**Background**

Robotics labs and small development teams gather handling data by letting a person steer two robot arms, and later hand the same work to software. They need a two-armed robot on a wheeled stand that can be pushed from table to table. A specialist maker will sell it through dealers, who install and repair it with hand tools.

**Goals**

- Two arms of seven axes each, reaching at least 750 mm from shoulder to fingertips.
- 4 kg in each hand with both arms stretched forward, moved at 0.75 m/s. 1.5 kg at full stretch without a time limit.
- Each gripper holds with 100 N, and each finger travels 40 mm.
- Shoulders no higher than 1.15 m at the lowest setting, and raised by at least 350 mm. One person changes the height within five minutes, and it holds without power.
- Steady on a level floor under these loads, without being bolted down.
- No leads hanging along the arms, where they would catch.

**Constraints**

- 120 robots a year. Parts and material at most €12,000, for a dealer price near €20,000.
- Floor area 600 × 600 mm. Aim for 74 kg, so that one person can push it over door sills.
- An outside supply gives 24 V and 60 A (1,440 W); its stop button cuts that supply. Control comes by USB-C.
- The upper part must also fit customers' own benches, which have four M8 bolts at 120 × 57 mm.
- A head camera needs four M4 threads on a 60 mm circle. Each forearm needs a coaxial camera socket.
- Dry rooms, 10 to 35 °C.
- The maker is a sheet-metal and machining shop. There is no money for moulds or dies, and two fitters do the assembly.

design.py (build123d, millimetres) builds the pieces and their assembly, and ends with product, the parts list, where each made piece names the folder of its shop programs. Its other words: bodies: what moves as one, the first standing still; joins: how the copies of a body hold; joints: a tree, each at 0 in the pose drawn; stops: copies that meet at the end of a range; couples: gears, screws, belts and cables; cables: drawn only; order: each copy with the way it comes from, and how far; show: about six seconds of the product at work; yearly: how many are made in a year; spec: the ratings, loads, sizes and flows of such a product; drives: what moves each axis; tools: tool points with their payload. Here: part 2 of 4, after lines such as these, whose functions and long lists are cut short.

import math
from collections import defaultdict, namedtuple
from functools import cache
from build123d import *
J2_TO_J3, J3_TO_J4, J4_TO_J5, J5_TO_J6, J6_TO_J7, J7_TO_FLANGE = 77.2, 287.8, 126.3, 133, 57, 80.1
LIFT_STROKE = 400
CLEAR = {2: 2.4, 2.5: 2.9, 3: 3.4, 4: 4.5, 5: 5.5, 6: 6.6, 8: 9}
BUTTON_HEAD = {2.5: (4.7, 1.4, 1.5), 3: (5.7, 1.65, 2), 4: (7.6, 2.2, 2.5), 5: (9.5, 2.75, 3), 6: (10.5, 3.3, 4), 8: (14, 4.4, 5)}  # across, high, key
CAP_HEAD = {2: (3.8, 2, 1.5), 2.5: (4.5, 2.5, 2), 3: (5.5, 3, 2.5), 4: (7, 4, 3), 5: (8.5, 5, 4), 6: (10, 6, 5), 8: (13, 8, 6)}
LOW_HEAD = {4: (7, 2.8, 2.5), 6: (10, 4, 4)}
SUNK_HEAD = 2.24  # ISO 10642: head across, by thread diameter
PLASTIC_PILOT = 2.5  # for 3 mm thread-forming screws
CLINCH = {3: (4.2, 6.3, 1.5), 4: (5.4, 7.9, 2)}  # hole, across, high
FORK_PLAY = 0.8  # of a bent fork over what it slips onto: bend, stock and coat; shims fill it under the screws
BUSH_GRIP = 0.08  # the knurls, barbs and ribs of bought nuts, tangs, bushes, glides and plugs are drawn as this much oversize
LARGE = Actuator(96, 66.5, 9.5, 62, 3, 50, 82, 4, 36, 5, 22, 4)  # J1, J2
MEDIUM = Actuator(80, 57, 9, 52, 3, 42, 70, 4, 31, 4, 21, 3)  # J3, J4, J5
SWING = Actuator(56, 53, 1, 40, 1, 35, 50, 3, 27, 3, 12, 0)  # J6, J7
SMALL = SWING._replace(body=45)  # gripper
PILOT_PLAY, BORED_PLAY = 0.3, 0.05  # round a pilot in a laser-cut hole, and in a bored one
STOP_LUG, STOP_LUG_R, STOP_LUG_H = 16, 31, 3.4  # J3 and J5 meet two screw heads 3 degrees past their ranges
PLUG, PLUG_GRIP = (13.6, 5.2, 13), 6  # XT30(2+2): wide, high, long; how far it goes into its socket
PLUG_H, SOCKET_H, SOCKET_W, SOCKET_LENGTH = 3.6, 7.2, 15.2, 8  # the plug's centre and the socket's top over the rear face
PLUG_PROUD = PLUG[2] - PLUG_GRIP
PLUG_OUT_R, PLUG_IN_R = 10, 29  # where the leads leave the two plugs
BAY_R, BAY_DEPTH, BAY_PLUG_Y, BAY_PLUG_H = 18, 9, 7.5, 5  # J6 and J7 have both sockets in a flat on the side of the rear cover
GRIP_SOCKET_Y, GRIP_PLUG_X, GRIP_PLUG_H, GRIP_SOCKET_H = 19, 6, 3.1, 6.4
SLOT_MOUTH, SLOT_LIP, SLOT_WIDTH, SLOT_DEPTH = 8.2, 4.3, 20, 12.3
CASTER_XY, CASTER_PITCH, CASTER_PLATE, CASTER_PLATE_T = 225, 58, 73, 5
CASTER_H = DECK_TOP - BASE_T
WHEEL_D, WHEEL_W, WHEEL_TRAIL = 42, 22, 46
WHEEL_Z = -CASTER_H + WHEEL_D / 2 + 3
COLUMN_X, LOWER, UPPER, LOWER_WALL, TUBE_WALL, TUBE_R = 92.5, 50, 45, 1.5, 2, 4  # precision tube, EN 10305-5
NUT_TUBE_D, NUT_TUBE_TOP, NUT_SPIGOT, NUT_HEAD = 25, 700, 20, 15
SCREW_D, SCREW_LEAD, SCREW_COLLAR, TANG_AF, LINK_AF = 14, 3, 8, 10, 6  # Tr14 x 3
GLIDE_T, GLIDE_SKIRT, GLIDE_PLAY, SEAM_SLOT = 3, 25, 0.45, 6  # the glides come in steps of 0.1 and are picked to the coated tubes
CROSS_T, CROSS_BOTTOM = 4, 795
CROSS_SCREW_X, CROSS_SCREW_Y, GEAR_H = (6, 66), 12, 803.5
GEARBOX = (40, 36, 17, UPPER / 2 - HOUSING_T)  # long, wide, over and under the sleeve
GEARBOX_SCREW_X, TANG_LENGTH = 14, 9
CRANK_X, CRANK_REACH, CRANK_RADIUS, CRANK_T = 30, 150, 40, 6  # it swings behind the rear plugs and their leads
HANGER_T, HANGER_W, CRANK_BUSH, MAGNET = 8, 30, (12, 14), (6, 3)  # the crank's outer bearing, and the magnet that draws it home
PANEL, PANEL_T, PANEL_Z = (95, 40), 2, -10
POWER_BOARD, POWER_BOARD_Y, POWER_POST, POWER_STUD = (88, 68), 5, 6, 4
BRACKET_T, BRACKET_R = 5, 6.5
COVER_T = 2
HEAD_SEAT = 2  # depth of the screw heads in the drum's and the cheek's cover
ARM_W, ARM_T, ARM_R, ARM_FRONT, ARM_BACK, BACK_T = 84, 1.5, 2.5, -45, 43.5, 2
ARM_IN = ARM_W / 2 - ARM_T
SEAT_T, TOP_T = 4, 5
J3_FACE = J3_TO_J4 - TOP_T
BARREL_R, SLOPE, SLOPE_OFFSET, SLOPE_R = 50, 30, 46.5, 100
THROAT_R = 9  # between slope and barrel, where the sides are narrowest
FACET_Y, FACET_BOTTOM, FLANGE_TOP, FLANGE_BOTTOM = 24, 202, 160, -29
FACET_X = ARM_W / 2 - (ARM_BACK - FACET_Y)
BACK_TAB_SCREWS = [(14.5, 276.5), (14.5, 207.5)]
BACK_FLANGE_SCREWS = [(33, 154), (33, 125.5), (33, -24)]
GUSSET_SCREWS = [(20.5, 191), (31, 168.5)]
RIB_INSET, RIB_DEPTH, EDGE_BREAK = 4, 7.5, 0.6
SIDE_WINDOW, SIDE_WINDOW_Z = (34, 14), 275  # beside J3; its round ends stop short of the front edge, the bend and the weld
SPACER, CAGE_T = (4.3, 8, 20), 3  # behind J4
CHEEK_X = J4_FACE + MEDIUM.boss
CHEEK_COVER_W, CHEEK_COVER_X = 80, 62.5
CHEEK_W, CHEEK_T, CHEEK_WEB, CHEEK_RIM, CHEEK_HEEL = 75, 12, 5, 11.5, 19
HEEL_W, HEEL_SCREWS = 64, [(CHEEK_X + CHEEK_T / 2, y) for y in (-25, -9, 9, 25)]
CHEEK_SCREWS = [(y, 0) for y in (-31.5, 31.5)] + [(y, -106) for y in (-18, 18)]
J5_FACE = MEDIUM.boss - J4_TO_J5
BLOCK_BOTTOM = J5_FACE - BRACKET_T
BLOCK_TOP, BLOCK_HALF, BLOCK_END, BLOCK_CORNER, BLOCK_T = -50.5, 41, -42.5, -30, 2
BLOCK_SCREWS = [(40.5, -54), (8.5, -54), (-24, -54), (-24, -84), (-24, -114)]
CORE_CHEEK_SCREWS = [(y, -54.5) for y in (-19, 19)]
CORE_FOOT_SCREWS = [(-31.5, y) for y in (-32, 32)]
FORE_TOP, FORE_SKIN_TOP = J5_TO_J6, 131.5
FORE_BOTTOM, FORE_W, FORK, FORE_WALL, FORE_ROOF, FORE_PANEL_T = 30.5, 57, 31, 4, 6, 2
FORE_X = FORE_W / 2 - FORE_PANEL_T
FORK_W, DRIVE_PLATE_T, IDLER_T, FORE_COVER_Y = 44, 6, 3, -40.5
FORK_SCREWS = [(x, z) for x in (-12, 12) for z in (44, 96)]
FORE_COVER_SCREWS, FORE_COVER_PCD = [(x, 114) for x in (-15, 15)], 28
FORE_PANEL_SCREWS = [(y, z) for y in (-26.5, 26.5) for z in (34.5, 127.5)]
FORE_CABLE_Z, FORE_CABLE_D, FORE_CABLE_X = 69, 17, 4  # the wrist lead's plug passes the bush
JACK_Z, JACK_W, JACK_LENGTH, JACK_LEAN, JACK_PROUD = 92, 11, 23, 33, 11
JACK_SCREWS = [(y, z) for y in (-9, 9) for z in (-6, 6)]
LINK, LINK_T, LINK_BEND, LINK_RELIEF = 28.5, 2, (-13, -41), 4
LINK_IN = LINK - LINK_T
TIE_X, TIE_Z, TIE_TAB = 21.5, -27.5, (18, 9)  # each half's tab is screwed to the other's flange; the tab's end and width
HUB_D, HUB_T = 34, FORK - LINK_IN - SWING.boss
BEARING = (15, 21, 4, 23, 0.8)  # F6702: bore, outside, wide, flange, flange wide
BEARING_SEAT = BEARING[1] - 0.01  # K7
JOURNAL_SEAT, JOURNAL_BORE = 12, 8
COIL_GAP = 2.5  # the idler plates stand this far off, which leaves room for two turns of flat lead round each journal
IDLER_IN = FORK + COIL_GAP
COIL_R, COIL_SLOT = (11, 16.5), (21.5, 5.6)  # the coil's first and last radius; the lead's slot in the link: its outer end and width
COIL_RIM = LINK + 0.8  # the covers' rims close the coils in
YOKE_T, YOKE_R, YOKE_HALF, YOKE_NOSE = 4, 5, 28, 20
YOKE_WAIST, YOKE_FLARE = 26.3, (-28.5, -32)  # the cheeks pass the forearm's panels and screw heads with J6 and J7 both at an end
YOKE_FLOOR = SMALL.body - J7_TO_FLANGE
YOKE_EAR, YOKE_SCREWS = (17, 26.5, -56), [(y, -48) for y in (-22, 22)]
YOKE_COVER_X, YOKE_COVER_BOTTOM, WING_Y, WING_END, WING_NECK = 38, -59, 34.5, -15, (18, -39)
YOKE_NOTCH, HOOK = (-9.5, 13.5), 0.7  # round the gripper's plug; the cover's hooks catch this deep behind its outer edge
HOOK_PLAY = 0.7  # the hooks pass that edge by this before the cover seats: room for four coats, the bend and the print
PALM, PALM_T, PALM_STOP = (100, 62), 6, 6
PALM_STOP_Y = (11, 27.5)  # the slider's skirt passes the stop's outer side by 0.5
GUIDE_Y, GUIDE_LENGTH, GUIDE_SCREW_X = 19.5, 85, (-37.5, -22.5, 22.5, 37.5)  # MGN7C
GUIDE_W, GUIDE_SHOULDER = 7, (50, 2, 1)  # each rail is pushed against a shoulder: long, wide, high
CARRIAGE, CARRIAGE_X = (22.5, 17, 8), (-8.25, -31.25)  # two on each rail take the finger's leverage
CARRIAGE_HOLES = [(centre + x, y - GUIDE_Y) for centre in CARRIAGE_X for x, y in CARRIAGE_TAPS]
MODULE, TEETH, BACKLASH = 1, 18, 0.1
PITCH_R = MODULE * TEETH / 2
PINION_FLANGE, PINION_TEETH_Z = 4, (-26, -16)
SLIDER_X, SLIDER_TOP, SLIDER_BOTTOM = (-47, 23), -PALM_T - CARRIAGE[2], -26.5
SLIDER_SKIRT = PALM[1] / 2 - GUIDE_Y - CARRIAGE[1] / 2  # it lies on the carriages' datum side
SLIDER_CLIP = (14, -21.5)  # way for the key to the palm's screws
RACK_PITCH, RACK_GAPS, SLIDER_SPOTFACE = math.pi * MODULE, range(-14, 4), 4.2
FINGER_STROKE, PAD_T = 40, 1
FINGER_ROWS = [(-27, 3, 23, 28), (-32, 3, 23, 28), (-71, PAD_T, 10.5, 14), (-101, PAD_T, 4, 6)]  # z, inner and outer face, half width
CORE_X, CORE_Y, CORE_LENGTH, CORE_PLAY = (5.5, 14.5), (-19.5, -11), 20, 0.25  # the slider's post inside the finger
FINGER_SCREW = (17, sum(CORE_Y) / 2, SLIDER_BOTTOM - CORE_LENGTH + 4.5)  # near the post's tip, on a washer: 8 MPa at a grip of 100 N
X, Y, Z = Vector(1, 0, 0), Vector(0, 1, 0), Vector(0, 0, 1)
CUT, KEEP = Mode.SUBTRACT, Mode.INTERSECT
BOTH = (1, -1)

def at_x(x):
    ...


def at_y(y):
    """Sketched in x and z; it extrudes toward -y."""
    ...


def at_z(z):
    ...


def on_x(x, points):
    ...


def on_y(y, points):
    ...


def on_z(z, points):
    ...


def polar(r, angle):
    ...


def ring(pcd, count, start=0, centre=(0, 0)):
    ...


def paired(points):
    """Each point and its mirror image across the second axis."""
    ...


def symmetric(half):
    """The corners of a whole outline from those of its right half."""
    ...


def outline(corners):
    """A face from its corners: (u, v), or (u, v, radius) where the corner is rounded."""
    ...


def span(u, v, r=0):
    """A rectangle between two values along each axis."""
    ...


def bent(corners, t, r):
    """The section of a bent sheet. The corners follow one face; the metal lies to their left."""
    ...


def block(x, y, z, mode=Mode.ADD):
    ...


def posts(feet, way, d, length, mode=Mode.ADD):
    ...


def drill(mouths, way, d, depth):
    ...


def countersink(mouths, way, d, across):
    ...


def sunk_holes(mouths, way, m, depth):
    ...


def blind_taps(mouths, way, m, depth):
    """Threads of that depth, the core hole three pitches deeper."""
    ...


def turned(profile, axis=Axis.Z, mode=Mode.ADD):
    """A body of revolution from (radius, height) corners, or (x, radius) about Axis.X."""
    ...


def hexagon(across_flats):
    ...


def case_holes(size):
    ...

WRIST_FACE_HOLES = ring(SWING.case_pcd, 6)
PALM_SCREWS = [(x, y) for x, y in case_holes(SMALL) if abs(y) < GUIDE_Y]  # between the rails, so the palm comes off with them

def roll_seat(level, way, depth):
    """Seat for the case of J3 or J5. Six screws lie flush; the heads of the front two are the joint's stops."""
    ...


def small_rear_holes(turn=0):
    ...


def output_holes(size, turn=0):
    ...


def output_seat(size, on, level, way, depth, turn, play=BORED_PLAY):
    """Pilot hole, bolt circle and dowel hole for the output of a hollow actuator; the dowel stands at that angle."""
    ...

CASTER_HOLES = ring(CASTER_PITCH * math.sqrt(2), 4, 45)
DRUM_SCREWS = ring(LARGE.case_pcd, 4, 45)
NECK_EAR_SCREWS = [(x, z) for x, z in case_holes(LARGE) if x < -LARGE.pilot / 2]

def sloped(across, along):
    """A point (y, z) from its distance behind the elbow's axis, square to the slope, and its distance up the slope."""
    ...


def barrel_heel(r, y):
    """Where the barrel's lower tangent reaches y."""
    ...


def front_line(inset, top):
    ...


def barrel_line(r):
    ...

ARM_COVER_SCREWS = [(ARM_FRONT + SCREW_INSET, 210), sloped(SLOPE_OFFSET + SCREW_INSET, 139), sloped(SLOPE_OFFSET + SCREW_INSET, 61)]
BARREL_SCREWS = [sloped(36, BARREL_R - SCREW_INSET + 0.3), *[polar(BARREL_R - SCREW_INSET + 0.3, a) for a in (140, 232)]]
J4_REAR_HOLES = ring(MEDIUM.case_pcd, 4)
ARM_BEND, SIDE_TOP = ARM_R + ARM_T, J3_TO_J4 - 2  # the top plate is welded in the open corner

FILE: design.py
def arm_side(drive):
    """A side of the upper arm; the drive side carries the elbow actuator's face."""
    x, r = ARM_W / 2, BARREL_R - COVER_T
    back, facet = ARM_BACK - ARM_BEND, FACET_Y - ARM_BEND * math.tan(math.pi / 8)
    with BuildPart() as plate:
        with BuildSketch(at_x(ARM_IN)):
            add(outline([*front_line(COVER_T, SIDE_TOP), (*sloped(SLOPE_OFFSET + COVER_T, r), THROAT_R), *barrel_line(r), barrel_heel(r, back),
                         (back, FLANGE_TOP + 2), (facet, FACET_BOTTOM - 2), (facet, SIDE_TOP)]))
        extrude(amount=ARM_T)
        with BuildSketch(at_z(FACET_BOTTOM)):  # chamfered rear corner and its tab
            add(bent([(x, 0), (x, FACET_Y), (FACET_X, ARM_BACK), (8, ARM_BACK)], ARM_T, ARM_R))
        extrude(amount=SIDE_TOP - FACET_BOTTOM)
        with BuildSketch(at_z(FLANGE_BOTTOM)):  # rear flange
            add(bent([(x, back - 1), (x, ARM_BACK), (25, ARM_BACK)], ARM_T, ARM_R))
        extrude(amount=FLANGE_TOP - FLANGE_BOTTOM)
        with BuildSketch(at_x(ARM_IN)):
            with Locations((0, SIDE_WINDOW_Z)):
                SlotOverall(*SIDE_WINDOW)
        extrude(amount=ARM_T, mode=CUT)
        drill(on_x(ARM_IN, ARM_COVER_SCREWS + BARREL_SCREWS + GUSSET_SCREWS), X, CLEAR[3], ARM_T)
        drill(on_y(ARM_BACK, BACK_TAB_SCREWS + BACK_FLANGE_SCREWS), -Y, CLINCH[3][0], ARM_T)
        drill(on_x(ARM_IN, case_holes(MEDIUM) if drive else J4_REAR_HOLES), X, CLEAR[4], ARM_T)
        if drive:
            drill([(ARM_IN, 0, 0)], X, MEDIUM.out + 4, ARM_T)
    return plate.part


def make_arm_outer_side_left():
    return arm_side(drive=True)


def make_arm_outer_side_right():
    return mirror(arm_side(drive=True), Plane.YZ)


def make_arm_inner_side_left():
    return mirror(arm_side(drive=False), Plane.YZ)


def make_arm_inner_side_right():
    return arm_side(drive=False)


def make_top_plate():
    inset, back = ARM_T * math.tan(math.pi / 8), ARM_BACK - ARM_T
    with BuildPart() as plate:
        with BuildSketch():
            add(outline(symmetric([(ARM_IN, ARM_FRONT + COVER_T + 0.3, 1), (ARM_IN, FACET_Y - inset, ARM_R), (FACET_X - inset, back, ARM_R)])))
        extrude(amount=TOP_T)
        roll_seat(TOP_T, -Z, TOP_T)
    return plate.part


def make_motor_ring():
    with BuildPart() as seat:
        with BuildSketch():
            Circle(MEDIUM.d / 2)
        extrude(amount=SEAT_T)
        drill([(0, 0, 0)], Z, MEDIUM.pilot + PILOT_PLAY, SEAT_T)
        drill(on_z(0, case_holes(MEDIUM)), Z, CLEAR[4], SEAT_T)
    return seat.part


def make_spacer_cage():
    """Carries J4's four spacers in along the line of its sockets, until its lip meets the actuator's barrel"""
    _, across, length = SPACER
    r, floor, rear = MEDIUM.d / 2, 0.3, length - 0.3
    with BuildPart() as cage:
        with BuildPart():
            turned([(r - 3, floor), (r, floor), (r, rear - 2), (r + 2.2, rear - 2), (r + 2.2, length + 3), (r + 0.1, length + 3), (r + 0.1, rear), (r - 3, rear)])
            extrude(outline([(0, 0), polar(2 * r, 205), polar(2 * r, 245)]), 2 * length, mode=KEEP)
        turned([(r - 10, floor), (r - 1, floor), (r, floor + 1), (r, floor + CAGE_T), (r - 10, floor + CAGE_T)])
        posts(on_z(floor, J4_REAR_HOLES), Z, across + 2.6, length / 2)
        drill(on_z(0, J4_REAR_HOLES), Z, across + 0.2, length)
    return cage.part


def make_back_plate():
    narrow, wide = FACET_X - 0.5, ARM_W / 2 - 0.5
    with BuildPart() as plate:
        with BuildSketch(at_y(ARM_BACK)):
            add(outline(symmetric([(wide, FLANGE_BOTTOM, 2), (wide, FLANGE_TOP + 2, 2), (narrow, FACET_BOTTOM, 2), (narrow, J3_TO_J4 - ARM_T, 2)])))
        extrude(amount=-BACK_T)
        drill(on_y(ARM_BACK, paired(BACK_TAB_SCREWS + BACK_FLANGE_SCREWS)), Y, CLEAR[3], BACK_T)
    return plate.part


def make_gusset_left():
    top, bottom = FACET_BOTTOM - 0.4, FLANGE_TOP + 0.4
    a, b, c = Vector(ARM_IN, FACET_Y, top), Vector(ARM_IN, ARM_BACK, bottom), Vector(FACET_X - 1, ARM_BACK, top)
    with BuildPart() as gusset:
        with BuildSketch(at_z(bottom)):
            add(outline([(ARM_IN, 16), (ARM_IN, ARM_BACK - 0.1), (19, ARM_BACK - 0.1), (19, 41), (31.5, 28), (31.5, 16)]))
        extrude(amount=top - bottom)
        split(bisect_by=Plane(a, z_dir=(b - a).cross(c - a)), keep=Keep.BOTTOM)
        drill(on_x(ARM_IN, GUSSET_SCREWS), -X, PLASTIC_PILOT, 8)
    return gusset.part


def make_gusset_right():
    return mirror(make_gusset_left(), Plane.YZ)


def cover_ribs(section, screws):
    """A rib inside each side plate, with bosses for the screws that come through it, and room for the plate's rounded throat."""
    across, along, reach = SLOPE_OFFSET + COVER_T, BARREL_R - COVER_T, 0.9 * THROAT_R
    throat = outline([sloped(across, along), sloped(across, along + reach), sloped(across - reach, along)])
    for s in BOTH:
        extrude(at_x(s * (ARM_IN - 0.1)) * section, -s * COVER_T)
        posts(on_x(s * (ARM_IN - 0.1), screws), -s * X, RIB_DEPTH, 9)
        drill(on_x(s * (ARM_IN - 0.1), screws), -s * X, PLASTIC_PILOT, 9)
        extrude(at_x(s * (ARM_IN - 0.1)) * throat, s * COVER_T, mode=CUT)


def make_arm_cover():
    skin, rib, r, top = COVER_T - 0.2, COVER_T + RIB_DEPTH, BARREL_R - COVER_T, J3_TO_J4 - ARM_T

    def band(outer, inner, top, end):
        return outline([*front_line(outer, top), sloped(SLOPE_OFFSET + outer, end), sloped(SLOPE_OFFSET + inner, end), *reversed(front_line(inner, top))])

    with BuildPart() as cover:
        extrude(at_x(0) * band(0, skin, top, r + 2.3), ARM_W / 2, both=True)
        extrude(at_x(0) * band(1, COVER_T + 0.6, J3_FACE - MEDIUM.body - 2, r + 2.3), ARM_IN - 0.1, both=True)
        cover_ribs(band(1, rib, J3_FACE - 0.5, r + 2.3), ARM_COVER_SCREWS)
        drill([(0, ARM_FRONT, top)], Y, 3.5, skin)  # notch that marks J3's zero
        size = cover.part.bounding_box()  # its lower edges are broken
        block((-ARM_W, ARM_W), (-ARM_W, size.max.Y - EDGE_BREAK), (size.min.Z + EDGE_BREAK, 2 * J3_TO_J4), KEEP)
    return cover.part


def make_barrel_cover():
    def band(outer, inner, start, end):
        return outline([sloped(start, outer), *barrel_line(outer), barrel_heel(outer, end), barrel_heel(inner, end), *reversed(barrel_line(inner)), sloped(start, inner)])

    with BuildPart() as cover:
        extrude(at_x(0) * band(BARREL_R, BARREL_R - COVER_T + 0.2, SLOPE_OFFSET, ARM_BACK - 0.5), ARM_W / 2, both=True)
        extrude(at_x(0) * band(BARREL_R - 1, BARREL_R - COVER_T - 0.6, SLOPE_OFFSET, ARM_BACK - 8), ARM_IN - 0.1, both=True)
        cover_ribs(band(BARREL_R - 1, BARREL_R - COVER_T - RIB_DEPTH, SLOPE_OFFSET, ARM_BACK - 8), BARREL_SCREWS)
        split(bisect_by=at_z(sloped(SLOPE_OFFSET, BARREL_R)[1] - EDGE_BREAK), keep=Keep.BOTTOM)
    return cover.part


# ======== Elbow
J5_REAR = J5_FACE + MEDIUM.body


def block_plan(x, half):
    return outline([(x, -half), (x, half), (BLOCK_CORNER, half), (BLOCK_END, half - 6, 2), (BLOCK_END, 6 - half, 2), (BLOCK_CORNER, -half)])


def make_elbow_cheek():
    half, hollow, web = CHEEK_W / 2, CHEEK_W / 2 - CHEEK_RIM, CHEEK_X + CHEEK_WEB
    with BuildPart() as cheek:
        with BuildSketch(at_x(CHEEK_X)):
            add(outline(symmetric([(half, J5_FACE, 3), (half, half, half)])))
        extrude(amount=CHEEK_T)
        with BuildSketch(at_x(web)):  # room for the bolts and the harness
            add(outline(symmetric([(hollow, J5_FACE + CHEEK_HEEL, 8), (hollow, hollow, hollow)])))
        extrude(amount=CHEEK_T, mode=CUT)
        with BuildSketch(at_x(CHEEK_X)):
            with Locations((0, J5_REAR + PLUG_H + 2)):
                RectangleRounded(20, 16, 5.5)
        extrude(amount=CHEEK_WEB, mode=CUT)
        output_seat(MEDIUM, on_x, CHEEK_X, X, CHEEK_WEB, 90)
        drill(on_x(CHEEK_X, CORE_CHEEK_SCREWS), X, CLEAR[3], CHEEK_WEB)
        drill(on_x(CHEEK_X, CHEEK_SCREWS), X, 3, CHEEK_T)
        blind_taps(on_z(J5_FACE, HEEL_SCREWS), Z, 4, 9)
    return cheek.part


def make_elbow_foot_left():
    with BuildPart() as foot:
        with BuildSketch(at_z(BLOCK_BOTTOM)):
            add(block_plan(CHEEK_X - 0.3, BLOCK_HALF - 0.2))
            add(span((0, CHEEK_X + CHEEK_T), (-HEEL_W / 2, HEEL_W / 2), 1))
        extrude(amount=BRACKET_T)
        roll_seat(BLOCK_BOTTOM, Z, BRACKET_T)
        sunk_holes(on_z(BLOCK_BOTTOM, HEEL_SCREWS), Z, 4, BRACKET_T)
        drill(on_z(BLOCK_BOTTOM, CORE_FOOT_SCREWS), Z, CLEAR[3], BRACKET_T)
    return foot.part


def make_elbow_foot_right():
    return mirror(make_elbow_foot_left(), Plane.YZ)


def make_cheek_cover():
    def shape(inset):
        half = CHEEK_COVER_W / 2 - inset
        return outline(symmetric([(half, BLOCK_BOTTOM + inset, 8 - inset), (half, half, half)]))

    rim, plate = CHEEK_X + 0.2, CHEEK_X + CHEEK_T
    with BuildPart() as cover:
        extrude(at_x(rim) * shape(0), CHEEK_COVER_X - rim)
        chamfer(cover.faces().sort_by(Axis.X)[-1].edges(), 3)
        with BuildPart(mode=CUT) as room:
            extrude(at_x(rim) * shape(COVER_T), CHEEK_COVER_X - rim - COVER_T)
            chamfer(room.faces().sort_by(Axis.X)[-1].edges(), 2)
        block((rim, plate + 0.5), (-HEEL_W / 2 - 0.5, HEEL_W / 2 + 0.5), (BLOCK_BOTTOM, J5_FACE + 0.5), CUT)
        posts(on_x(plate, CHEEK_SCREWS), X, 9, CHEEK_COVER_X - plate)
        drill(on_x(CHEEK_COVER_X, CHEEK_SCREWS), -X, CLEAR[3], CHEEK_COVER_X - plate)
        drill(on_x(CHEEK_COVER_X, CHEEK_SCREWS), -X, 6.2, HEAD_SEAT)
    return cover.part


def make_elbow_core():
    beam = J5_REAR + 1.8
    with BuildPart() as core:
        extrude(at_z(J5_FACE) * block_plan(CHEEK_X, BLOCK_HALF), BLOCK_TOP - J5_FACE)
        drill([(0, 0, J5_FACE)], Z, MEDIUM.d + 1, beam - J5_FACE)
        block((-19, CHEEK_X), (-BLOCK_HALF, BLOCK_HALF), (J5_FACE, beam), CUT)
        with BuildSketch(at_z(beam)):  # room for J5's plugs and leads
            add(outline([(-37, -31, 8), (34, -31, 3), (34, -14, 3), (CHEEK_X, -14), (CHEEK_X, 14), (34, 14, 3), (34, 31, 3), (-37, 31, 8)]))
        extrude(amount=BLOCK_TOP - COVER_T - beam, mode=CUT)
        for s in BOTH:
            drill(on_y(s * BLOCK_HALF, BLOCK_SCREWS), -s * Y, PLASTIC_PILOT, 7)
        drill(on_x(CHEEK_X, CORE_CHEEK_SCREWS), -X, PLASTIC_PILOT, 8)
        drill(on_z(J5_FACE, CORE_FOOT_SCREWS), Z, PLASTIC_PILOT, 8)
    return core.part


def make_elbow_plate():
    outer, leg, tip, bottom = 55, CHEEK_X - 1, -11, BLOCK_BOTTOM
    with BuildPart() as plate:
        with BuildSketch(at_y(0)):
            add(outline([(BLOCK_CORNER, BLOCK_TOP, 1), (BLOCK_CORNER, bottom, 1), (outer - 13, bottom, 1), (outer - 13, bottom + 4, 1.5), (outer, bottom + 4, 1),
                         (outer, tip, 1), (leg, tip, 1), (leg, BLOCK_TOP, 1)]))
        extrude(amount=BLOCK_T / 2, both=True)
        drill(on_y(-BLOCK_T / 2, BLOCK_SCREWS), Y, CLEAR[3], BLOCK_T)
    return plate.part


# ======== Forearm
FORE_COVER_RING = ring(FORE_COVER_PCD, 3, -90)


def fork_outline(inset):
    half = FORK_W / 2 - inset
    return outline(symmetric([(half, -half, half), (half, FORE_SKIN_TOP - inset, 4 - inset / 2)]))


def make_forearm_body():
    inner, roof, floor = FORK - FORE_WALL, FORE_TOP - FORE_ROOF, FORE_BOTTOM + 3
    with BuildPart() as body:
        with BuildSketch(at_x(0)):
            add(span((-FORK, FORK), (FORE_BOTTOM, FORE_TOP)))
            add(outline(symmetric([(inner, floor, 11), (inner, roof, 7.5)])), mode=CUT)
        extrude(amount=FORE_X, both=True)
        drill([(0, 0, FORE_TOP)], -Z, MEDIUM.spigot + BORED_PLAY, FORE_ROOF)
        countersink([(0, 0, FORE_TOP)], -Z, MEDIUM.spigot + BORED_PLAY, MEDIUM.spigot + BORED_PLAY + 1)
        drill(on_z(FORE_TOP, output_holes(MEDIUM, 90)), -Z, CLEAR[4], FORE_ROOF)
        drill([(0, MEDIUM.out_pcd / 2, FORE_TOP)], -Z, MEDIUM.dowel + 0.1, FORE_ROOF)
        drill([(0, 0, FORE_BOTTOM)], Z, 40, 8)  # way for the driver
        drill([(0, -FORK, FORE_CABLE_Z)], Y, FORE_CABLE_D, FORE_WALL)
        drill(on_y(-FORK, FORE_COVER_SCREWS), Y, 3, FORE_WALL)
        for s in BOTH:
            drill(on_y(s * FORK, FORK_SCREWS), -s * Y, 4, FORE_WALL + 1)
            blind_taps(on_x(s * FORE_X, FORE_PANEL_SCREWS), -s * X, 3, 6)
    return body.part


def forearm_panel(jack):
    with BuildPart() as panel:
        with BuildSketch(at_x(FORE_X)):
            add(span((-FORK, FORK), (FORE_BOTTOM, FORE_SKIN_TOP), 3))
            if jack:
                with Locations((0, JACK_Z)):
                    RectangleRounded(JACK_W + 0.5, JACK_LENGTH + 0.5, 0.5, mode=CUT)
                    with Locations(*JACK_SCREWS):
                        Circle(CLEAR[2.5] / 2, mode=CUT)
        extrude(amount=FORE_PANEL_T)
        drill(on_x(FORE_X, FORE_PANEL_SCREWS), X, CLEAR[3], FORE_PANEL_T)
    return panel.part


def make_forearm_panel():
    return forearm_panel(jack=False)


def make_camera_panel():
    return forearm_panel(jack=True)


def make_drive_plate():
    with BuildPart() as plate:
        extrude(at_y(FORK) * fork_outline(0), -DRIVE_PLATE_T)
        extrude(at_y(FORK) * span((-STOP_LUG / 2, STOP_LUG / 2), (FORE_SKIN_TOP - 1, FORE_TOP + STOP_LUG_H), 0.5), -DRIVE_PLATE_T)  # J5's stop
        drill([(0, FORK, 0)], Y, SWING.spigot, DRIVE_PLATE_T)
        sunk_holes(on_y(FORK + DRIVE_PLATE_T, FORK_SCREWS), -Y, 4, DRIVE_PLATE_T)
        sunk_holes(on_y(FORK + DRIVE_PLATE_T, output_holes(SWING, 90)), -Y, 3, DRIVE_PLATE_T)
    return plate.part


def make_idler_spacer():  # between the forearm and its idler plate, with the channel for the wrist's lead
    half = FORK_W / 2 - COVER_T
    with BuildPart() as spacer:
        with BuildSketch(at_y(COIL_GAP / 2)):
            add(span((-half, half), (FORE_BOTTOM, FORE_SKIN_TOP - COVER_T), 3))
            add(span((FORE_CABLE_X - 2.5, FORE_CABLE_X + 2.5), (FORE_BOTTOM, FORE_CABLE_Z)), mode=CUT)
            with Locations((0, FORE_CABLE_Z)):
                Circle(FORE_CABLE_D / 2, mode=CUT)
        extrude(amount=COIL_GAP)
        drill(on_y(COIL_GAP / 2, FORK_SCREWS), -Y, CLEAR[4], COIL_GAP)
        drill(on_y(COIL_GAP / 2, FORE_COVER_SCREWS), -Y, CLEAR[3], COIL_GAP)
    return spacer.part


def make_idler_plate():
    with BuildPart() as plate:
        extrude(at_y(-IDLER_IN) * fork_outline(COVER_T), IDLER_T)
        drill([(0, -IDLER_IN, 0)], -Y, BEARING_SEAT, IDLER_T)
        drill(on_y(-IDLER_IN, FORK_SCREWS), -Y, CLEAR[4], IDLER_T)
        drill(on_y(-IDLER_IN, FORE_COVER_SCREWS), -Y, CLEAR[3], IDLER_T)
        drill(on_y(-IDLER_IN, FORE_COVER_RING), -Y, 3, IDLER_T)
    return plate.part


def make_forearm_cover():
    rim, plate, wall, screws = -FORK - 0.2, -IDLER_IN - IDLER_T, 1.7, FORE_COVER_SCREWS + FORE_COVER_RING
    with BuildPart() as cover:
        extrude(at_y(-COIL_RIM) * fork_outline(0), -COIL_RIM - FORE_COVER_Y)
        chamfer(cover.faces().sort_by(Axis.Y)[0].edges(), 2)
        with BuildPart(mode=CUT) as room:
            extrude(at_y(-COIL_RIM) * fork_outline(wall), -COIL_RIM - FORE_COVER_Y - wall)
            chamfer(room.faces().sort_by(Axis.Y)[0].edges(), 1)
        block((-FORK_W, FORK_W), (rim, 0), (COIL_R[1], FORE_TOP), CUT)
        posts(on_y(plate, FORE_COVER_RING), -Y, 8.4, plate - FORE_COVER_Y)
        for x, z in FORE_COVER_SCREWS:
            block((x - math.copysign(4.5, x), math.copysign(FORK_W / 2 - 1, x)), (plate, FORE_COVER_Y + 1.2), (z - 4.5, z + 4.5))
        drill([(0, plate, 0)], -Y, BEARING[1] + 0.6, 0.6)
        drill(on_y(FORE_COVER_Y, screws), Y, CLEAR[3], plate - FORE_COVER_Y)
        drill(on_y(FORE_COVER_Y, screws), Y, 6.2, 1.7)
    return cover.part


# ======== Wrist
# The rear of J6 and of J7: (on the link's outer face, toward the sockets, the side on which the coil starts, outward)
J6_BACK, J7_BACK = (Vector(0, -LINK, 0), -Z, X, -Y), (Vector(LINK, 0, -J6_TO_J7), Z, -Y, X)
COIL_START = math.degrees(math.acos(COIL_R[0] / COIL_SLOT[0]))
WRIST_REAR_HOLES = small_rear_holes()

def wrist_link(outer):
    """Half the wrist link. The outer half holds J6's face and J7's rear, the inner half J6's rear and J7's face."""
    s, (top, bottom), edge, r = 1 if outer else -1, LINK_BEND, LINK - 2 * LINK_T, LINK_RELIEF / 2
    tab = (TIE_Z - TIE_TAB[1] / 2, TIE_Z + TIE_TAB[1] / 2)
    rear, along, across, out = J7_BACK if outer else J6_BACK
    with BuildPart() as link:
        with BuildSketch(at_z(bottom)):
            add(bent([(s * LINK, 0), (s * LINK, s * LINK), (0, s * LINK)], LINK_T, LINK_T))
        extrude(amount=top - bottom)
        with BuildSketch(at_y(s * LINK_IN)):  # flange round J6
            Circle(LINK)
            add(span((-s * LINK, s * edge), (bottom, 0)))
            add(span((s * (edge - 2 * r), s * (LINK + r)), (top, top + 2 * r), r), mode=CUT)
        extrude(amount=-s * LINK_T)
        with BuildSketch(at_x(s * LINK_IN)):  # web round J7
            with Locations((0, -J6_TO_J7)):
                Circle(LINK)
            add(span((-s * (LINK_IN - 0.3), s * edge), (-J6_TO_J7, top)))
            add(span((s * (edge - 2 * r), s * (LINK + r)), (bottom - 2 * r, bottom), r), mode=CUT)
            add(span((-s * LINK, s * (2 * LINK_T - LINK_IN)), (tab[0] - LINK_T, tab[1] + LINK_T)), mode=CUT)
        extrude(amount=s * LINK_T)
        with BuildSketch(at_z(tab[0])):  # tab behind the other half's flange
            add(bent([(s * TIE_TAB[0], -s * LINK_IN), (s * LINK, -s * LINK_IN), (s * LINK, s * (3 * LINK_T - LINK_IN))], LINK_T, LINK_T))
        extrude(amount=TIE_TAB[1])
        drill([(s * TIE_X, -s * LINK_IN, TIE_Z)], s * Y, 3, LINK_T)
        drill([(-s * TIE_X, s * LINK_IN, TIE_Z)], s * Y, CLEAR[3], LINK_T)
        face, way = (Vector(0, LINK, 0), Y) if outer else (Vector(-LINK, 0, -J6_TO_J7), -X)
        drill([face + way.cross(Z) * u + Z * v for u, v in WRIST_FACE_HOLES], -way, CLEAR[3], LINK_T)
        drill([face], -way, SWING.pilot + PILOT_PLAY, LINK_T)
        sunk_holes([rear + across * u + along * v for u, v in WRIST_REAR_HOLES], -out, 3, LINK_T)  # flush, under the coil
        drill([rear], -out, JOURNAL_SEAT, LINK_T)
        with BuildSketch(Plane(rear, along, along.cross(across))):  # the lead's slot, from the sockets to the coil
            ends = Vector(COIL_SLOT[0], 0), Vector(*polar(COIL_R[0], COIL_START))
            SlotCenterPoint((ends[0] + ends[1]) / 2, ends[0], COIL_SLOT[1])
        extrude(amount=LINK_T, both=True, mode=CUT)
    return link.part


def make_wrist_outer_left():
    return wrist_link(outer=True)


def make_wrist_outer_right():
    return mirror(wrist_link(outer=True), Plane.YZ)


def make_wrist_inner_left():
    return wrist_link(outer=False)


def make_wrist_inner_right():
    return mirror(wrist_link(outer=False), Plane.YZ)


def spigot_profile(r, root, end, lead=0.4):
    """A spigot from its shoulder to its chamfered end."""
    return [(r, root), (r, end - math.copysign(lead, end - root)), (r - lead, end)]


SPIGOT_R = (SWING.spigot - 0.05) / 2
HUB_PROFILE = [*reversed(spigot_profile(SPIGOT_R, HUB_T, HUB_T + 2.5)), (HUB_D / 2, HUB_T), (HUB_D / 2, 0), *spigot_profile(SPIGOT_R, 0, -1.5)]


def make_wrist_hub():
    with BuildPart() as hub:
        turned([(0, HUB_PROFILE[0][1]), *HUB_PROFILE, (0, HUB_PROFILE[-1][1])])
        drill(on_z(0, output_holes(SWING)), Z, CLEAR[3], HUB_T)
    return hub.part


JOURNAL_COLLAR, JOURNAL_R = IDLER_IN - BEARING[4] - LINK, BEARING[0] / 2 + 1
JOURNAL_PROFILE = [*reversed(spigot_profile((BEARING[0] + 0.01) / 2, JOURNAL_COLLAR, JOURNAL_COLLAR + BEARING[2])), (JOURNAL_R, JOURNAL_COLLAR), (JOURNAL_R, 0),
                   *spigot_profile((JOURNAL_SEAT - 0.05) / 2, 0, -LINK_T, 0.3)]  # k5 in the bearing, bonded in the link


def make_idler_journal():
    with BuildPart() as journal:
        turned([(JOURNAL_BORE / 2, JOURNAL_PROFILE[0][1]), *JOURNAL_PROFILE, (JOURNAL_BORE / 2, -LINK_T)])
    return journal.part


YOKE_TOP = YOKE_FLOOR + YOKE_T


def cheek_outline(nose, half, knee, foot):
    """A cheek that widens from its round nose about J7 to its waist at knee."""
    lean = math.asin(nose / math.hypot(half, knee)) - math.atan2(half, -knee)
    shoulder = nose * math.tan(math.pi / 4 + lean / 2)
    return outline(symmetric([*foot, (half, knee), (shoulder, nose, nose)]))


def idler_outline(inset, corner):
    """The yoke cover's outline, or one that lies inside it."""
    (knee, hip), half = YOKE_FLARE, LINK - inset
    return cheek_outline(YOKE_NOSE - inset, YOKE_WAIST - inset, knee, [(half, YOKE_COVER_BOTTOM + inset, corner), (half, hip)])


def make_yoke():
    inner, (ear_in, ear_out, ear_end) = -FORK - YOKE_T, YOKE_EAR
    bend = YOKE_R + YOKE_T
    with BuildPart() as yoke:
        with BuildSketch(at_y(0)):
            add(bent([(inner, YOKE_FLOOR + bend), (inner, YOKE_FLOOR), (IDLER_IN - YOKE_T, YOKE_FLOOR), (IDLER_IN - YOKE_T, ear_end)], YOKE_T, YOKE_R))
        extrude(amount=YOKE_HALF, both=True)
        for y in ((-ear_in, ear_in), (ear_out, YOKE_HALF), (-YOKE_HALF, -ear_out)):  # two ears beside the gripper's actuator
            block((IDLER_IN - bend, IDLER_IN), y, (ear_end, YOKE_TOP), CUT)
        with BuildSketch(at_z(YOKE_FLOOR)):  # the floor narrows to the cheek's waist before the bend
            for s in BOTH:
                add(outline([(inner, s * YOKE_WAIST), (inner + bend + 2, s * YOKE_WAIST), (inner + 2 * bend, s * YOKE_HALF), (inner, s * YOKE_HALF)]))
        extrude(amount=bend, mode=CUT)
        extrude(at_x(inner) * cheek_outline(YOKE_NOSE, YOKE_WAIST, YOKE_FLOOR + bend + 2, [(YOKE_WAIST, YOKE_FLOOR + bend)]), YOKE_T)
        with BuildSketch(at_z(YOKE_FLOOR)):  # notches for its sockets
            for s in BOTH:
                near, far = s * (GRIP_SOCKET_Y - SOCKET_W / 2 - 0.4), s * (YOKE_HALF + 2)
                add(outline([(YOKE_NOTCH[0], far), (YOKE_NOTCH[0], near, 0.5), (YOKE_NOTCH[1], near, 2.5), (YOKE_NOTCH[1], far)]))
        extrude(amount=YOKE_T, mode=CUT)
        drill([(inner, 0, 0)], X, SWING.spigot, YOKE_T)
        sunk_holes(on_x(inner, output_holes(SMALL, 90)), X, 3, YOKE_T)
        sunk_holes(on_z(YOKE_TOP, small_rear_holes()), -Z, 3, YOKE_T)
        drill(on_x(IDLER_IN, YOKE_SCREWS), -X, 3, YOKE_T)
    return yoke.part


def make_idler_cheek():
    inset = 1.7
    with BuildPart() as cheek:
        with BuildSketch(at_x(IDLER_IN)):
            add(idler_outline(inset, 2))
        extrude(amount=IDLER_T)
        drill([(IDLER_IN, 0, 0)], X, BEARING_SEAT, IDLER_T)
        sunk_holes(on_x(IDLER_IN + IDLER_T, YOKE_SCREWS), -X, 3, IDLER_T)
    return cheek.part


def make_yoke_cover():
    wall, wing_top, clasp, seat = 1.4, YOKE_TOP + 0.4, YOKE_HALF, IDLER_IN + IDLER_T
    catch, tip, hip = YOKE_NOTCH[1] - HOOK_PLAY, YOKE_HALF - HOOK, YOKE_FLARE[1]
    with BuildPart() as cover:
        extrude(at_x(COIL_RIM) * idler_outline(0, 2), YOKE_COVER_X - COIL_RIM)
        chamfer(cover.faces().sort_by(Axis.X)[-1].edges(), 1.2)
        extrude(at_x(COIL_RIM) * idler_outline(wall, 1), seat - COIL_RIM, mode=CUT)
        drill([(seat, 0, 0)], X, BEARING[1] + 0.6, 0.5)
        for s in BOTH:  # wings that lie on the yoke's edges
            with BuildPart():
                with BuildSketch(at_z(wing_top)):
                    add(outline([(WING_END, s * clasp), (COIL_RIM, s * clasp), (COIL_RIM, s * (LINK - 0.6)), (FORK + 4, s * (LINK - 0.6)), (FORK + 4, s * 30.5), (22, s * 30.5, 4),
                                 (14, s * WING_Y, 4), (WING_END + 3, s * WING_Y), (WING_END, s * (WING_Y - 3))]))
                extrude(amount=YOKE_COVER_BOTTOM - wing_top)
                with BuildSketch(at_y(0)):
                    add(outline([(WING_END, wing_top), (WING_END, YOKE_COVER_BOTTOM + 9, 10), (WING_END + 11, YOKE_COVER_BOTTOM, 10), (WING_NECK[0] + 3, YOKE_COVER_BOTTOM, 5),
                                 (*WING_NECK, 2), (YOKE_COVER_X, WING_NECK[1]), (YOKE_COVER_X, hip), (COIL_RIM, hip), (COIL_RIM - 3, wing_top)]))
                extrude(amount=WING_Y, both=True, mode=KEEP)
            with BuildSketch(at_z(wing_top)):  # square hook with its lead-in; spreading the wings frees it
                add(outline([(catch, s * (clasp + 1)), (catch, s * tip), (catch - 1.5, s * tip), (catch - 5, s * clasp), (catch - 5, s * (clasp + 1))]))
            extrude(amount=WING_NECK[1] - wing_top)
    return cover.part


# ======== Gripper
GUIDE_SCREWS = [(x, -GUIDE_Y) for x in GUIDE_SCREW_X]
STOP_X = CARRIAGE_X[0] + CARRIAGE[0] / 2 + FINGER_STROKE


def make_gripper_base():
    with BuildPart() as base:
        with BuildSketch():
            RectangleRounded(*PALM, 3)
        extrude(amount=-PALM_T)
        for s in BOTH:  # end stops for the carriages
            block((s * STOP_X, s * PALM[0] / 2), [-s * y for y in PALM_STOP_Y], (-PALM_T - PALM_STOP, -PALM_T))
        long, wide, high = GUIDE_SHOULDER
        for s in BOTH:  # shoulders for the rails, cut in the pilot's clamping
            block((-long / 2, long / 2), (s * (GUIDE_Y + GUIDE_W / 2), s * (GUIDE_Y + GUIDE_W / 2 + wide)), (-PALM_T - high, -PALM_T))
        drill([(0, 0, 0)], -Z, SMALL.pilot + BORED_PLAY, PALM_T)
        countersink([(0, 0, 0)], -Z, SMALL.pilot + BORED_PLAY, SMALL.pilot + BORED_PLAY + 0.6)
        sunk_holes(on_z(-PALM_T, PALM_SCREWS), Z, 3, PALM_T)
        blind_taps([(s * x, s * y, -PALM_T) for s in BOTH for x, y in GUIDE_SCREWS], Z, 2, 4)
    return base.part


def gear_outline():
    pressure, base = math.radians(20), PITCH_R * math.cos(math.radians(20))
    root, tip = PITCH_R - 1.25 * MODULE, PITCH_R + MODULE

    def half_tooth(r):
        roll = math.acos(min(base / r, 1))
        return math.degrees((math.pi * MODULE / 2 - BACKLASH) / (2 * PITCH_R) + math.tan(pressure) - pressure - math.tan(roll) + roll)

    radii, edges = [base + (tip - base) * (k / 5) ** 1.5 for k in range(6)], []
    for k in range(TEETH):
        middle, step = 90 + k * 360 / TEETH, 360 / TEETH
        up, down = ([Vector(*polar(r, middle + s * half_tooth(r))) for r in radii] for s in (-1, 1))
        feet = [Vector(*polar(root, middle + a)) for a in (-half_tooth(base), half_tooth(base), step / 2, step - half_tooth(base))]
        edges += [Edge.make_line(feet[0], up[0]), Edge.make_spline(up), Edge.make_three_point_arc(up[-1], polar(tip, middle), down[-1]),
                  Edge.make_spline(down[::-1]), Edge.make_line(down[0], feet[1]), Edge.make_three_point_arc(*feet[1:])]
    return Face(Wire(edges))


PINION_SEAT, PINION_NECK = -SMALL.boss - PINION_FLANGE, PITCH_R - 1.5 * MODULE
PINION_PROFILE = [(PINION_NECK, PINION_SEAT), (HUB_D / 2, PINION_SEAT), (HUB_D / 2, -SMALL.boss), *spigot_profile(SPIGOT_R, -SMALL.boss, 1.5 - SMALL.boss)]


def make_pinion():
    low, high = PINION_TEETH_Z
    with BuildPart() as pinion:
        turned([(0, high), (PINION_NECK, high), *PINION_PROFILE, (0, PINION_PROFILE[-1][1])])
        extrude(at_z(low) * gear_outline(), high - low, dir=Z)
        sunk_holes(on_z(PINION_SEAT, output_holes(SMALL)), Z, 3, PINION_FLANGE)
    return pinion.part


def make_rack_slider():
    front, tips, roots = -PALM[1] / 2, MODULE - PITCH_R, -PITCH_R - 1.25 * MODULE
    gap = lambda y: (RACK_PITCH / 2 + BACKLASH) / 2 + (y + PITCH_R) * math.tan(math.radians(20))
    with BuildPart() as slider:
        with BuildSketch(at_z(SLIDER_BOTTOM)):
            add(outline([(SLIDER_X[0], front, 2), (SLIDER_X[1], front, 2), (SLIDER_X[1], SLIDER_CLIP[1]), (SLIDER_CLIP[0], tips), (SLIDER_X[0], tips)]))
        extrude(amount=-PALM_T - 0.5 - SLIDER_BOTTOM)
        block(SLIDER_X, (front + SLIDER_SKIRT, tips), (SLIDER_TOP, 0), CUT)
        with BuildSketch(at_z(SLIDER_BOTTOM)):
            with Locations(*[(k * RACK_PITCH, 0) for k in RACK_GAPS]):
                add(outline(symmetric([(gap(roots), roots), (gap(tips + 0.2), tips + 0.2)])))
        extrude(amount=SLIDER_TOP - SLIDER_BOTTOM, mode=CUT)
        drill(on_z(SLIDER_BOTTOM, CARRIAGE_HOLES), Z, CLEAR[2], SLIDER_TOP - SLIDER_BOTTOM)
        drill(on_z(SLIDER_BOTTOM, CARRIAGE_HOLES), Z, SLIDER_SPOTFACE, SLIDER_TOP - SLIDER_BOTTOM - 4)
        extrude(at_z(SLIDER_BOTTOM) * span(CORE_X, CORE_Y, 1.5), -CORE_LENGTH)
        drill([FINGER_SCREW], -X, 4, FINGER_SCREW[0] - CORE_X[0])
    return slider.part


def make_finger():
    top, inner, outer, half = FINGER_ROWS[0]
    with BuildPart() as finger:
        for z, x0, x1, y in FINGER_ROWS:
            with BuildSketch(at_z(z)):
                add(span((x0, x1), (-y, y)))
        loft(ruled=True)
        block((inner, outer), (-half, MODULE - PITCH_R), (top, SLIDER_BOTTOM))  # seat on its own slider
        with BuildSketch(at_z(SLIDER_BOTTOM)):  # socket; its screw draws the outer wall onto the post
            add(span((CORE_X[0] - CORE_PLAY, CORE_X[1]), (CORE_Y[0] - CORE_PLAY, CORE_Y[1] + CORE_PLAY), 1))
        extrude(amount=-CORE_LENGTH - 0.5, mode=CUT)
        drill([FINGER_SCREW], -X, CLEAR[4], FINGER_SCREW[0] - CORE_X[1])
        drill([FINGER_SCREW], X, 9.5, outer)
    return finger.part


def make_finger_pad():
    (knee, _, _, wide), (tip, _, _, narrow) = FINGER_ROWS[2:]
    with BuildPart() as pad:
        with BuildSketch(at_x(0)):
            add(outline(symmetric([(narrow, tip, 1), (wide, knee, 1)])))
        extrude(amount=PAD_T)
    return pad.part


# ======== Bought parts
def make_screw(kind, m, length):
    r, lead = m / 2, min(0.12 * m, 0.6)
    shank = [(0, -length), (r - lead, -length), (r, lead - length)]
    across, high, key = {"Cap": CAP_HEAD, "Stop": LOW_HEAD}.get(kind, BUTTON_HEAD)[m]
    with BuildPart() as screw:
        if kind == "Countersunk":
            high = 0
            turned([*shank, (r, r - SUNK_HEAD * r), (SUNK_HEAD * r, 0), (0, 0)])
        elif kind in ("Cap", "Stop"):
            turned([*shank, (r, 0), (across / 2, 0), (across / 2, high, 0.1 * m), (0, high)])
        else:
            turned([*shank, (r, 0), (across / 2, 0), (across / 2, 0.15 * high), (0.38 * across, high, 0.75 * high), (0, high)])
        extrude(at_z(high) * hexagon(key), -0.4 * m, mode=CUT)
    return screw.part


def make_washer(bore, across, thick):
    with BuildPart() as washer:
        turned([(bore / 2, 0), (across / 2, 0), (across / 2, thick), (bore / 2, thick)])
    return washer.part


def make_clinch_nut(m):
    hole, across, high = CLINCH[m]
    knurl = (hole + BUSH_GRIP) / 2
    with BuildPart() as nut:
        turned([(m / 2, -0.9), (knurl, -0.9), (knurl, 0), (across / 2, 0), (across / 2, high), (m / 2, high)])
    return nut.part


def make_lock_nut():
    with BuildPart() as nut:
        extrude(hexagon(13), 6.8, dir=Z)
        turned([(0, 6.8), (6.1, 6.8), (5.2, 9.2), (0, 9.2)])
        drill([(0, 0, 0)], Z, 8, 9.2)
    return nut.part


def make_board_pillar():
    with BuildPart() as pillar:
        extrude(hexagon(5.5), POWER_POST, dir=Z)
        posts([(0, 0, 0)], -Z, 3, POWER_STUD)
        drill([(0, 0, POWER_POST)], -Z, 3, POWER_POST - 1)
    return pillar.part


def make_cable_bush():
    r = FORE_CABLE_D / 2
    with BuildPart() as bush:
        turned([(r - 1, 1, 0.5), (r - 1, -FORE_WALL, 0.5), (r - 0.2, -FORE_WALL), (r + BUSH_GRIP / 2, 0.5 - FORE_WALL), (r + BUSH_GRIP / 2, 0), (r + 2, 0), (r + 2, 1)])
    return bush.part


CLIP_GAP = 5.5  # from its base to the middle of the cables


def make_cable_clip():
    with BuildPart() as clip:
        block((-11, 11), (-7, 7), (0, 1.5))
        with BuildSketch(at_y(0)):
            add(span((-9.3, 9.3), (0.5, CLIP_GAP + 2.8), 2.5))
            add(span((-8.1, 8.1), (CLIP_GAP - 1.6, CLIP_GAP + 1.6), 1.3), mode=CUT)
        extrude(amount=2, both=True)
    return clip.part


FLAT_GAP = COIL_GAP / 2  # from a flat clip's base to the middle of its lead


def make_flat_clip():
    with BuildPart() as clip:
        with BuildSketch(at_y(0)):
            add(span((-3.8, 3.8), (0, FLAT_GAP + 1.6), 0.3))
            add(span((-2.2, 2.2), (FLAT_GAP - 0.7, FLAT_GAP + 0.7)), mode=CUT)
        extrude(amount=3.5, both=True)
    return clip.part


COUPLER = (4, 16)  # MMCX plug and jack, mated


def make_barrel_in_clip(d, length, base):
    """An in-line part along x, in its self-adhesive clip."""
    with BuildPart() as barrel:
        block((-base[0] / 2, base[0] / 2), (-base[1] / 2, base[1] / 2), (0, 1.5))
        posts([(-length / 2, 0, d / 2 + 1)], X, d, length)
    return barrel.part


def make_lead_socket():
    with BuildPart() as socket:
        block((PLUG_PROUD, PLUG[2] + PLUG_GRIP), (-SOCKET_W / 2, SOCKET_W / 2), (0, SOCKET_H))
        seat_plug([(Z * PLUG_H, X, Z)])
    return socket.part


def make_shim():
    with BuildPart() as shim:
        with BuildSketch():
            add(span((CROSS_BOTTOM - GEAR_H, 5), (-4.75, 4.75), 0.5))
            add(outline([(6, -2.7), (6, 2.7), (-2.7, 2.7, 2.7), (-2.7, -2.7, 2.7)]), mode=CUT)
        extrude(amount=FORK_PLAY)
    return shim.part


def make_pin(d, length, lead=0.4):
    with BuildPart() as pin:
        turned([(0, 0), (d / 2 - lead, 0), (d / 2, lead), (d / 2, length - lead), (d / 2 - lead, length), (0, length)])
    return pin.part


def make_crank_bush():
    bore, r = CRANK_BUSH[0] / 2, (CRANK_BUSH[1] + BUSH_GRIP) / 2
    with BuildPart() as bush:
        turned([(bore, 0.5), (bore, -HANGER_T), (r - 0.4, -HANGER_T), (r, 0.4 - HANGER_T), (r, 0), (r + 3, 0), (r + 3, 1), (bore + 0.5, 1)])
    return bush.part


def make_t_nut():
    with BuildPart() as nut:
        with BuildSketch(at_y(0)):
            add(outline(symmetric([(4, -1.5), (4, -SLOT_LIP), (8, -SLOT_LIP), (8, -7), (6, -9.3)])))
        extrude(amount=9, both=True)
        drill([(0, 0, 0)], -Z, 8, SLOT_DEPTH)
    return nut.part


KINGPIN = [(0, -11), (7, -11), (7, -14), (12, -14), (12, -17), (0, -17)]


def make_caster_plate():
    with BuildPart() as plate:
        with BuildSketch():
            RectangleRounded(CASTER_PLATE, CASTER_PLATE, 6)
        extrude(amount=-CASTER_PLATE_T)
        posts([(0, 0, -CASTER_PLATE_T)], -Z, 58, 6)
        turned(KINGPIN)
        drill(on_z(0, CASTER_HOLES), -Z, CLEAR[6], CASTER_PLATE_T)
    return plate.part


def make_caster_frame():
    r, ring_top, ring_bottom, post = 34, -44, -60, 22
    with BuildPart() as frame:
        turned([(0, -11.05), (r, -11.05, 3), (r, ring_bottom, 2), (25, ring_bottom), (25, ring_bottom + 6), (r - 6, ring_bottom + 6), (r - 6, -21), (0, -21)])
        for s in BOTH:  # windows on the ratchet
            block((s * post / 2, s * r), (-r, 18), (ring_top, -21), CUT)
        posts([(0, 0, -21)], -Z, 24, 12)
        with BuildSketch(at_x(0)):  # fork for the wheel
            add(outline([(25, -13), (WHEEL_TRAIL + 9, WHEEL_Z + 8, 9), (WHEEL_TRAIL + 9, WHEEL_Z - 9, 8), (25, WHEEL_Z - 12)]))
        extrude(amount=WHEEL_W / 2 + 5, both=True)
        drill([(-WHEEL_W / 2 - 0.1, WHEEL_TRAIL, WHEEL_Z)], X, WHEEL_D + 3, WHEEL_W + 0.2)
        posts([(-WHEEL_W / 2 - 5, WHEEL_TRAIL, WHEEL_Z)], X, 8, WHEEL_W + 10)
        drill([(0, 0, -33)], Z, 12, 14)
        turned([(0, -11), (7.05, -11), (7.05, -13.95), (12.05, -13.95), (12.05, -17.05), (0, -17.05)], mode=CUT)
    return frame.part


def make_caster_foot():
    with BuildPart() as foot:
        turned([(0, -CASTER_H), (24, -CASTER_H, 2), (24, -59, 2), (6, -55), (6, -21), (0, -21)])
        with BuildSketch(at_z(-43)):  # ratchet wheel and its lever
            Circle(22)
            with PolarLocations(23, 12):
                Circle(3, mode=CUT)
            add(span((14, 30), (-3, 3), 1))
        extrude(amount=8)
    return foot.part


def make_caster_wheel():
    with BuildPart() as wheel:
        turned([(-WHEEL_W / 2, 4.05), (WHEEL_W / 2, 4.05), (WHEEL_W / 2, WHEEL_D / 2, 3), (-WHEEL_W / 2, WHEEL_D / 2, 3)], Axis.X)
    return wheel.part


def make_glide(foot):
    """Acetal glides between the column tubes: a shoe under the upper one, a sleeve in the mouth of the lower."""
    square = lambda size, r: span((-size / 2, size / 2), (-size / 2, size / 2), r)
    bore = LOWER - 2 * LOWER_WALL
    with BuildPart() as glide:
        if foot:
            extrude(square(bore - GLIDE_PLAY + 0.15, 2.8), GLIDE_T + GLIDE_SKIRT)
            extrude(at_z(GLIDE_T) * square(UPPER - BUSH_GRIP, TUBE_R), GLIDE_SKIRT, mode=CUT)
            drill([(0, 0, 0)], Z, 36, GLIDE_T)
        else:
            extrude(square(LOWER, TUBE_R), GLIDE_T)
            extrude(square(bore + BUSH_GRIP, 2.7), -GLIDE_SKIRT)
            extrude(square(UPPER + GLIDE_PLAY, TUBE_R), GLIDE_SKIRT, both=True, mode=CUT)
        block((-SEAM_SLOT / 2, SEAM_SLOT / 2), (UPPER / 2 - 0.5, LOWER), (0, (1 if foot else -1) * (GLIDE_T + GLIDE_SKIRT)), CUT)  # clears the lower tube's seam
    return glide.part


NUT_R = NUT_TUBE_D / 2 - TUBE_WALL - 0.05


def make_lift_nut():
    with BuildPart() as nut:
        turned([(SCREW_D / 2 + 0.05, -NUT_SPIGOT), (NUT_R - 0.5, -NUT_SPIGOT), (NUT_R, 0.5 - NUT_SPIGOT), (NUT_R, 0), (16, 0), (16, NUT_HEAD), (SCREW_D / 2 + 0.05, NUT_HEAD)])
        drill([(0, -NUT_TUBE_D, -NUT_SPIGOT / 2)], Y, 3, 2 * NUT_TUBE_D)
    return nut.part


def make_lift_screw():
    """Its origin is the shoulder under the gearbox. Its two collars meet the nut at the ends of the stroke."""
    nut = NUT_TUBE_TOP - (GEAR_H - GEARBOX[3])
    upper, lower = nut + NUT_HEAD, nut - NUT_SPIGOT - LIFT_STROKE
    with BuildPart() as screw:
        posts([(0, 0, 0)], -Z, SCREW_D, SCREW_COLLAR - lower)
        posts([(0, 0, upper), (0, 0, lower - SCREW_COLLAR)], Z, 20, SCREW_COLLAR)
        extrude(hexagon(TANG_AF + BUSH_GRIP + 0.02), TANG_LENGTH, dir=Z)
    return screw.part


def sleeve_profile(play):
    end = GEARBOX[0] / 2
    return [(-end, 0), (end, 0), (end, 6 + play), (14 + play, 6 + play), (14 + play, 10.8 + play), (11 - play, 10.8 + play), (7 - play, 6.8 + play), (7 - play, 6 + play), (-end, 6 + play)]


def bevel_profile(play):
    return [(0, -GEARBOX[3]), (8 + play, -GEARBOX[3]), (8 + play, -14 - play), (10.8 + play, -14 - play), (10.8 + play, play - 11), (6.8 + play, play - 7), (0, play - 7)]


GEARBOX_SIDE_HOLES = paired([(CROSS_SCREW_Y, 0)])
GEARBOX_FACE_HOLES = paired([(GEARBOX_SCREW_X, 0)])


def make_gearbox_case():
    length, width, over, under = GEARBOX
    with BuildPart() as case:
        with BuildSketch(at_y(0)):
            add(outline(symmetric([(length / 2, -under), (length / 2, over - 3), (length / 2 - 3, over)])))
        extrude(amount=width / 2, both=True)
        turned(sleeve_profile(0.05), Axis.X, CUT)
        turned(bevel_profile(0.05), mode=CUT)
        for s in BOTH:
            drill(on_x(s * length / 2, GEARBOX_SIDE_HOLES), -s * X, 5, 6.3)
        drill(on_z(-under, GEARBOX_FACE_HOLES), Z, 5, 5.4)
    return case.part


def make_gearbox_sleeve():
    with BuildPart() as sleeve:
        turned(sleeve_profile(0), Axis.X)
        extrude(at_x(0) * hexagon(LINK_AF + 0.06), GEARBOX[0], both=True, mode=CUT)
    return sleeve.part


def make_gearbox_output():
    with BuildPart() as output:
        turned(bevel_profile(0))
        extrude(at_z(-GEARBOX[3]) * hexagon(TANG_AF + 0.04), TANG_LENGTH + 0.5, dir=Z, mode=CUT)
    return output.part


def make_crank_handle():
    with BuildPart() as handle:
        turned([(0, -CRANK_T), (3, -CRANK_T), (3, 0), (7, 0), (7, 8), (10, 40, 30), (9, 62, 5), (0, 62)])
    return handle.part


def make_panel_socket(socket):
    """Its origin is on the panel's inner face; the mouth points up."""
    reach = [max(abs(p[k]) for p in socket.screws) + 3 for k in (0, 1)]
    with BuildPart() as body:
        with BuildSketch(at_z(-socket.deep)):
            RectangleRounded(socket.w, socket.h, 1)
        extrude(amount=socket.deep + PANEL_T + socket.proud)
        with BuildSketch():
            RectangleRounded(max(2 * reach[0], socket.w), max(2 * reach[1], socket.h), 1.5)
        extrude(amount=-4)
        with BuildSketch(at_z(PANEL_T + socket.proud)):
            RectangleRounded(socket.w - 3.5, socket.h - 3.5, 1.5)
        extrude(amount=-7, mode=CUT)
        drill(on_z(0, socket.screws), -Z, 2.5, 4)
    return body.part


JACK_WAY = Vector(math.sin(math.radians(JACK_LEAN)), 0, -math.cos(math.radians(JACK_LEAN)))
JACK_MOUTH = Vector(6.3, 0, -8.4)
JACK_TAIL = JACK_MOUTH - JACK_WAY * 25


def make_camera_jack():
    """Its origin is on the panel's outer face."""
    half = JACK_LENGTH / 2
    with BuildPart() as jack:
        with BuildSketch(at_y(0)):
            add(outline([(-FORE_PANEL_T, half), (0, half), (JACK_PROUD, half - JACK_PROUD / math.tan(math.radians(JACK_LEAN))), (1.7, -half), (-FORE_PANEL_T, -half)]))
        extrude(amount=JACK_W / 2, both=True)
        block((-FORE_PANEL_T - 3, -FORE_PANEL_T), (-12, 12), (-half - 1, half + 1))
        posts([JACK_TAIL], JACK_WAY, 5, 12)
        drill([JACK_MOUTH + JACK_WAY], -JACK_WAY, 7, 7)
        drill(on_x(-FORE_PANEL_T, JACK_SCREWS), -X, 2.5, 3)
    return jack.part


def plug_section(grip=0):
    wide, high = PLUG[0] + grip, PLUG[1]
    return outline(symmetric([(wide / 2, -high / 2), (wide / 2, high / 2 - 1), (wide / 2 - 1, high / 2)]))


def make_plug():
    """Keyed by two chamfers. The leads enter at the origin; it points along x."""
    with BuildPart() as plug:
        extrude(at_x(0) * plug_section(BUSH_GRIP), PLUG[2])
    return plug.part


def seat_plug(seats):
    for origin, way, up in seats:
        extrude(Plane(origin, way, z_dir=up) * (at_x(0) * plug_section()), PLUG[2], dir=way, mode=CUT)


def plug_seats(size):
    """Where the plugs sit on an actuator: (where the leads enter, the way in, the keyed side)."""
    rear = -size.body
    if size.dowel:
        return [(Vector(-PLUG_IN_R, 0, rear - PLUG_H), X, -Z), (Vector(PLUG_OUT_R, 0, rear - PLUG_H), X, -Z)]
    if size is SMALL:
        return [(Vector(GRIP_PLUG_X, s * GRIP_SOCKET_Y, rear - GRIP_PLUG_H), -X, -Z) for s in BOTH]
    return [(Vector(BAY_R + PLUG_PROUD, s * BAY_PLUG_Y, rear + BAY_PLUG_H), -X, -Z) for s in BOTH]


def rear_holes(size):
    """(x, y, thread) in an actuator's rear face."""
    if size is LARGE:
        return [(*p, 3) for p in DRUM_SCREWS] + [(*p, 4) for p in NECK_EAR_SCREWS]
    return [(*p, 4) for p in ring(size.case_pcd, 4, 45)] if size is MEDIUM else [(*p, 3) for p in small_rear_holes(90 if size is SWING else 0)]


def thread_depth(size):
    return 9 if size.dowel else 6.5
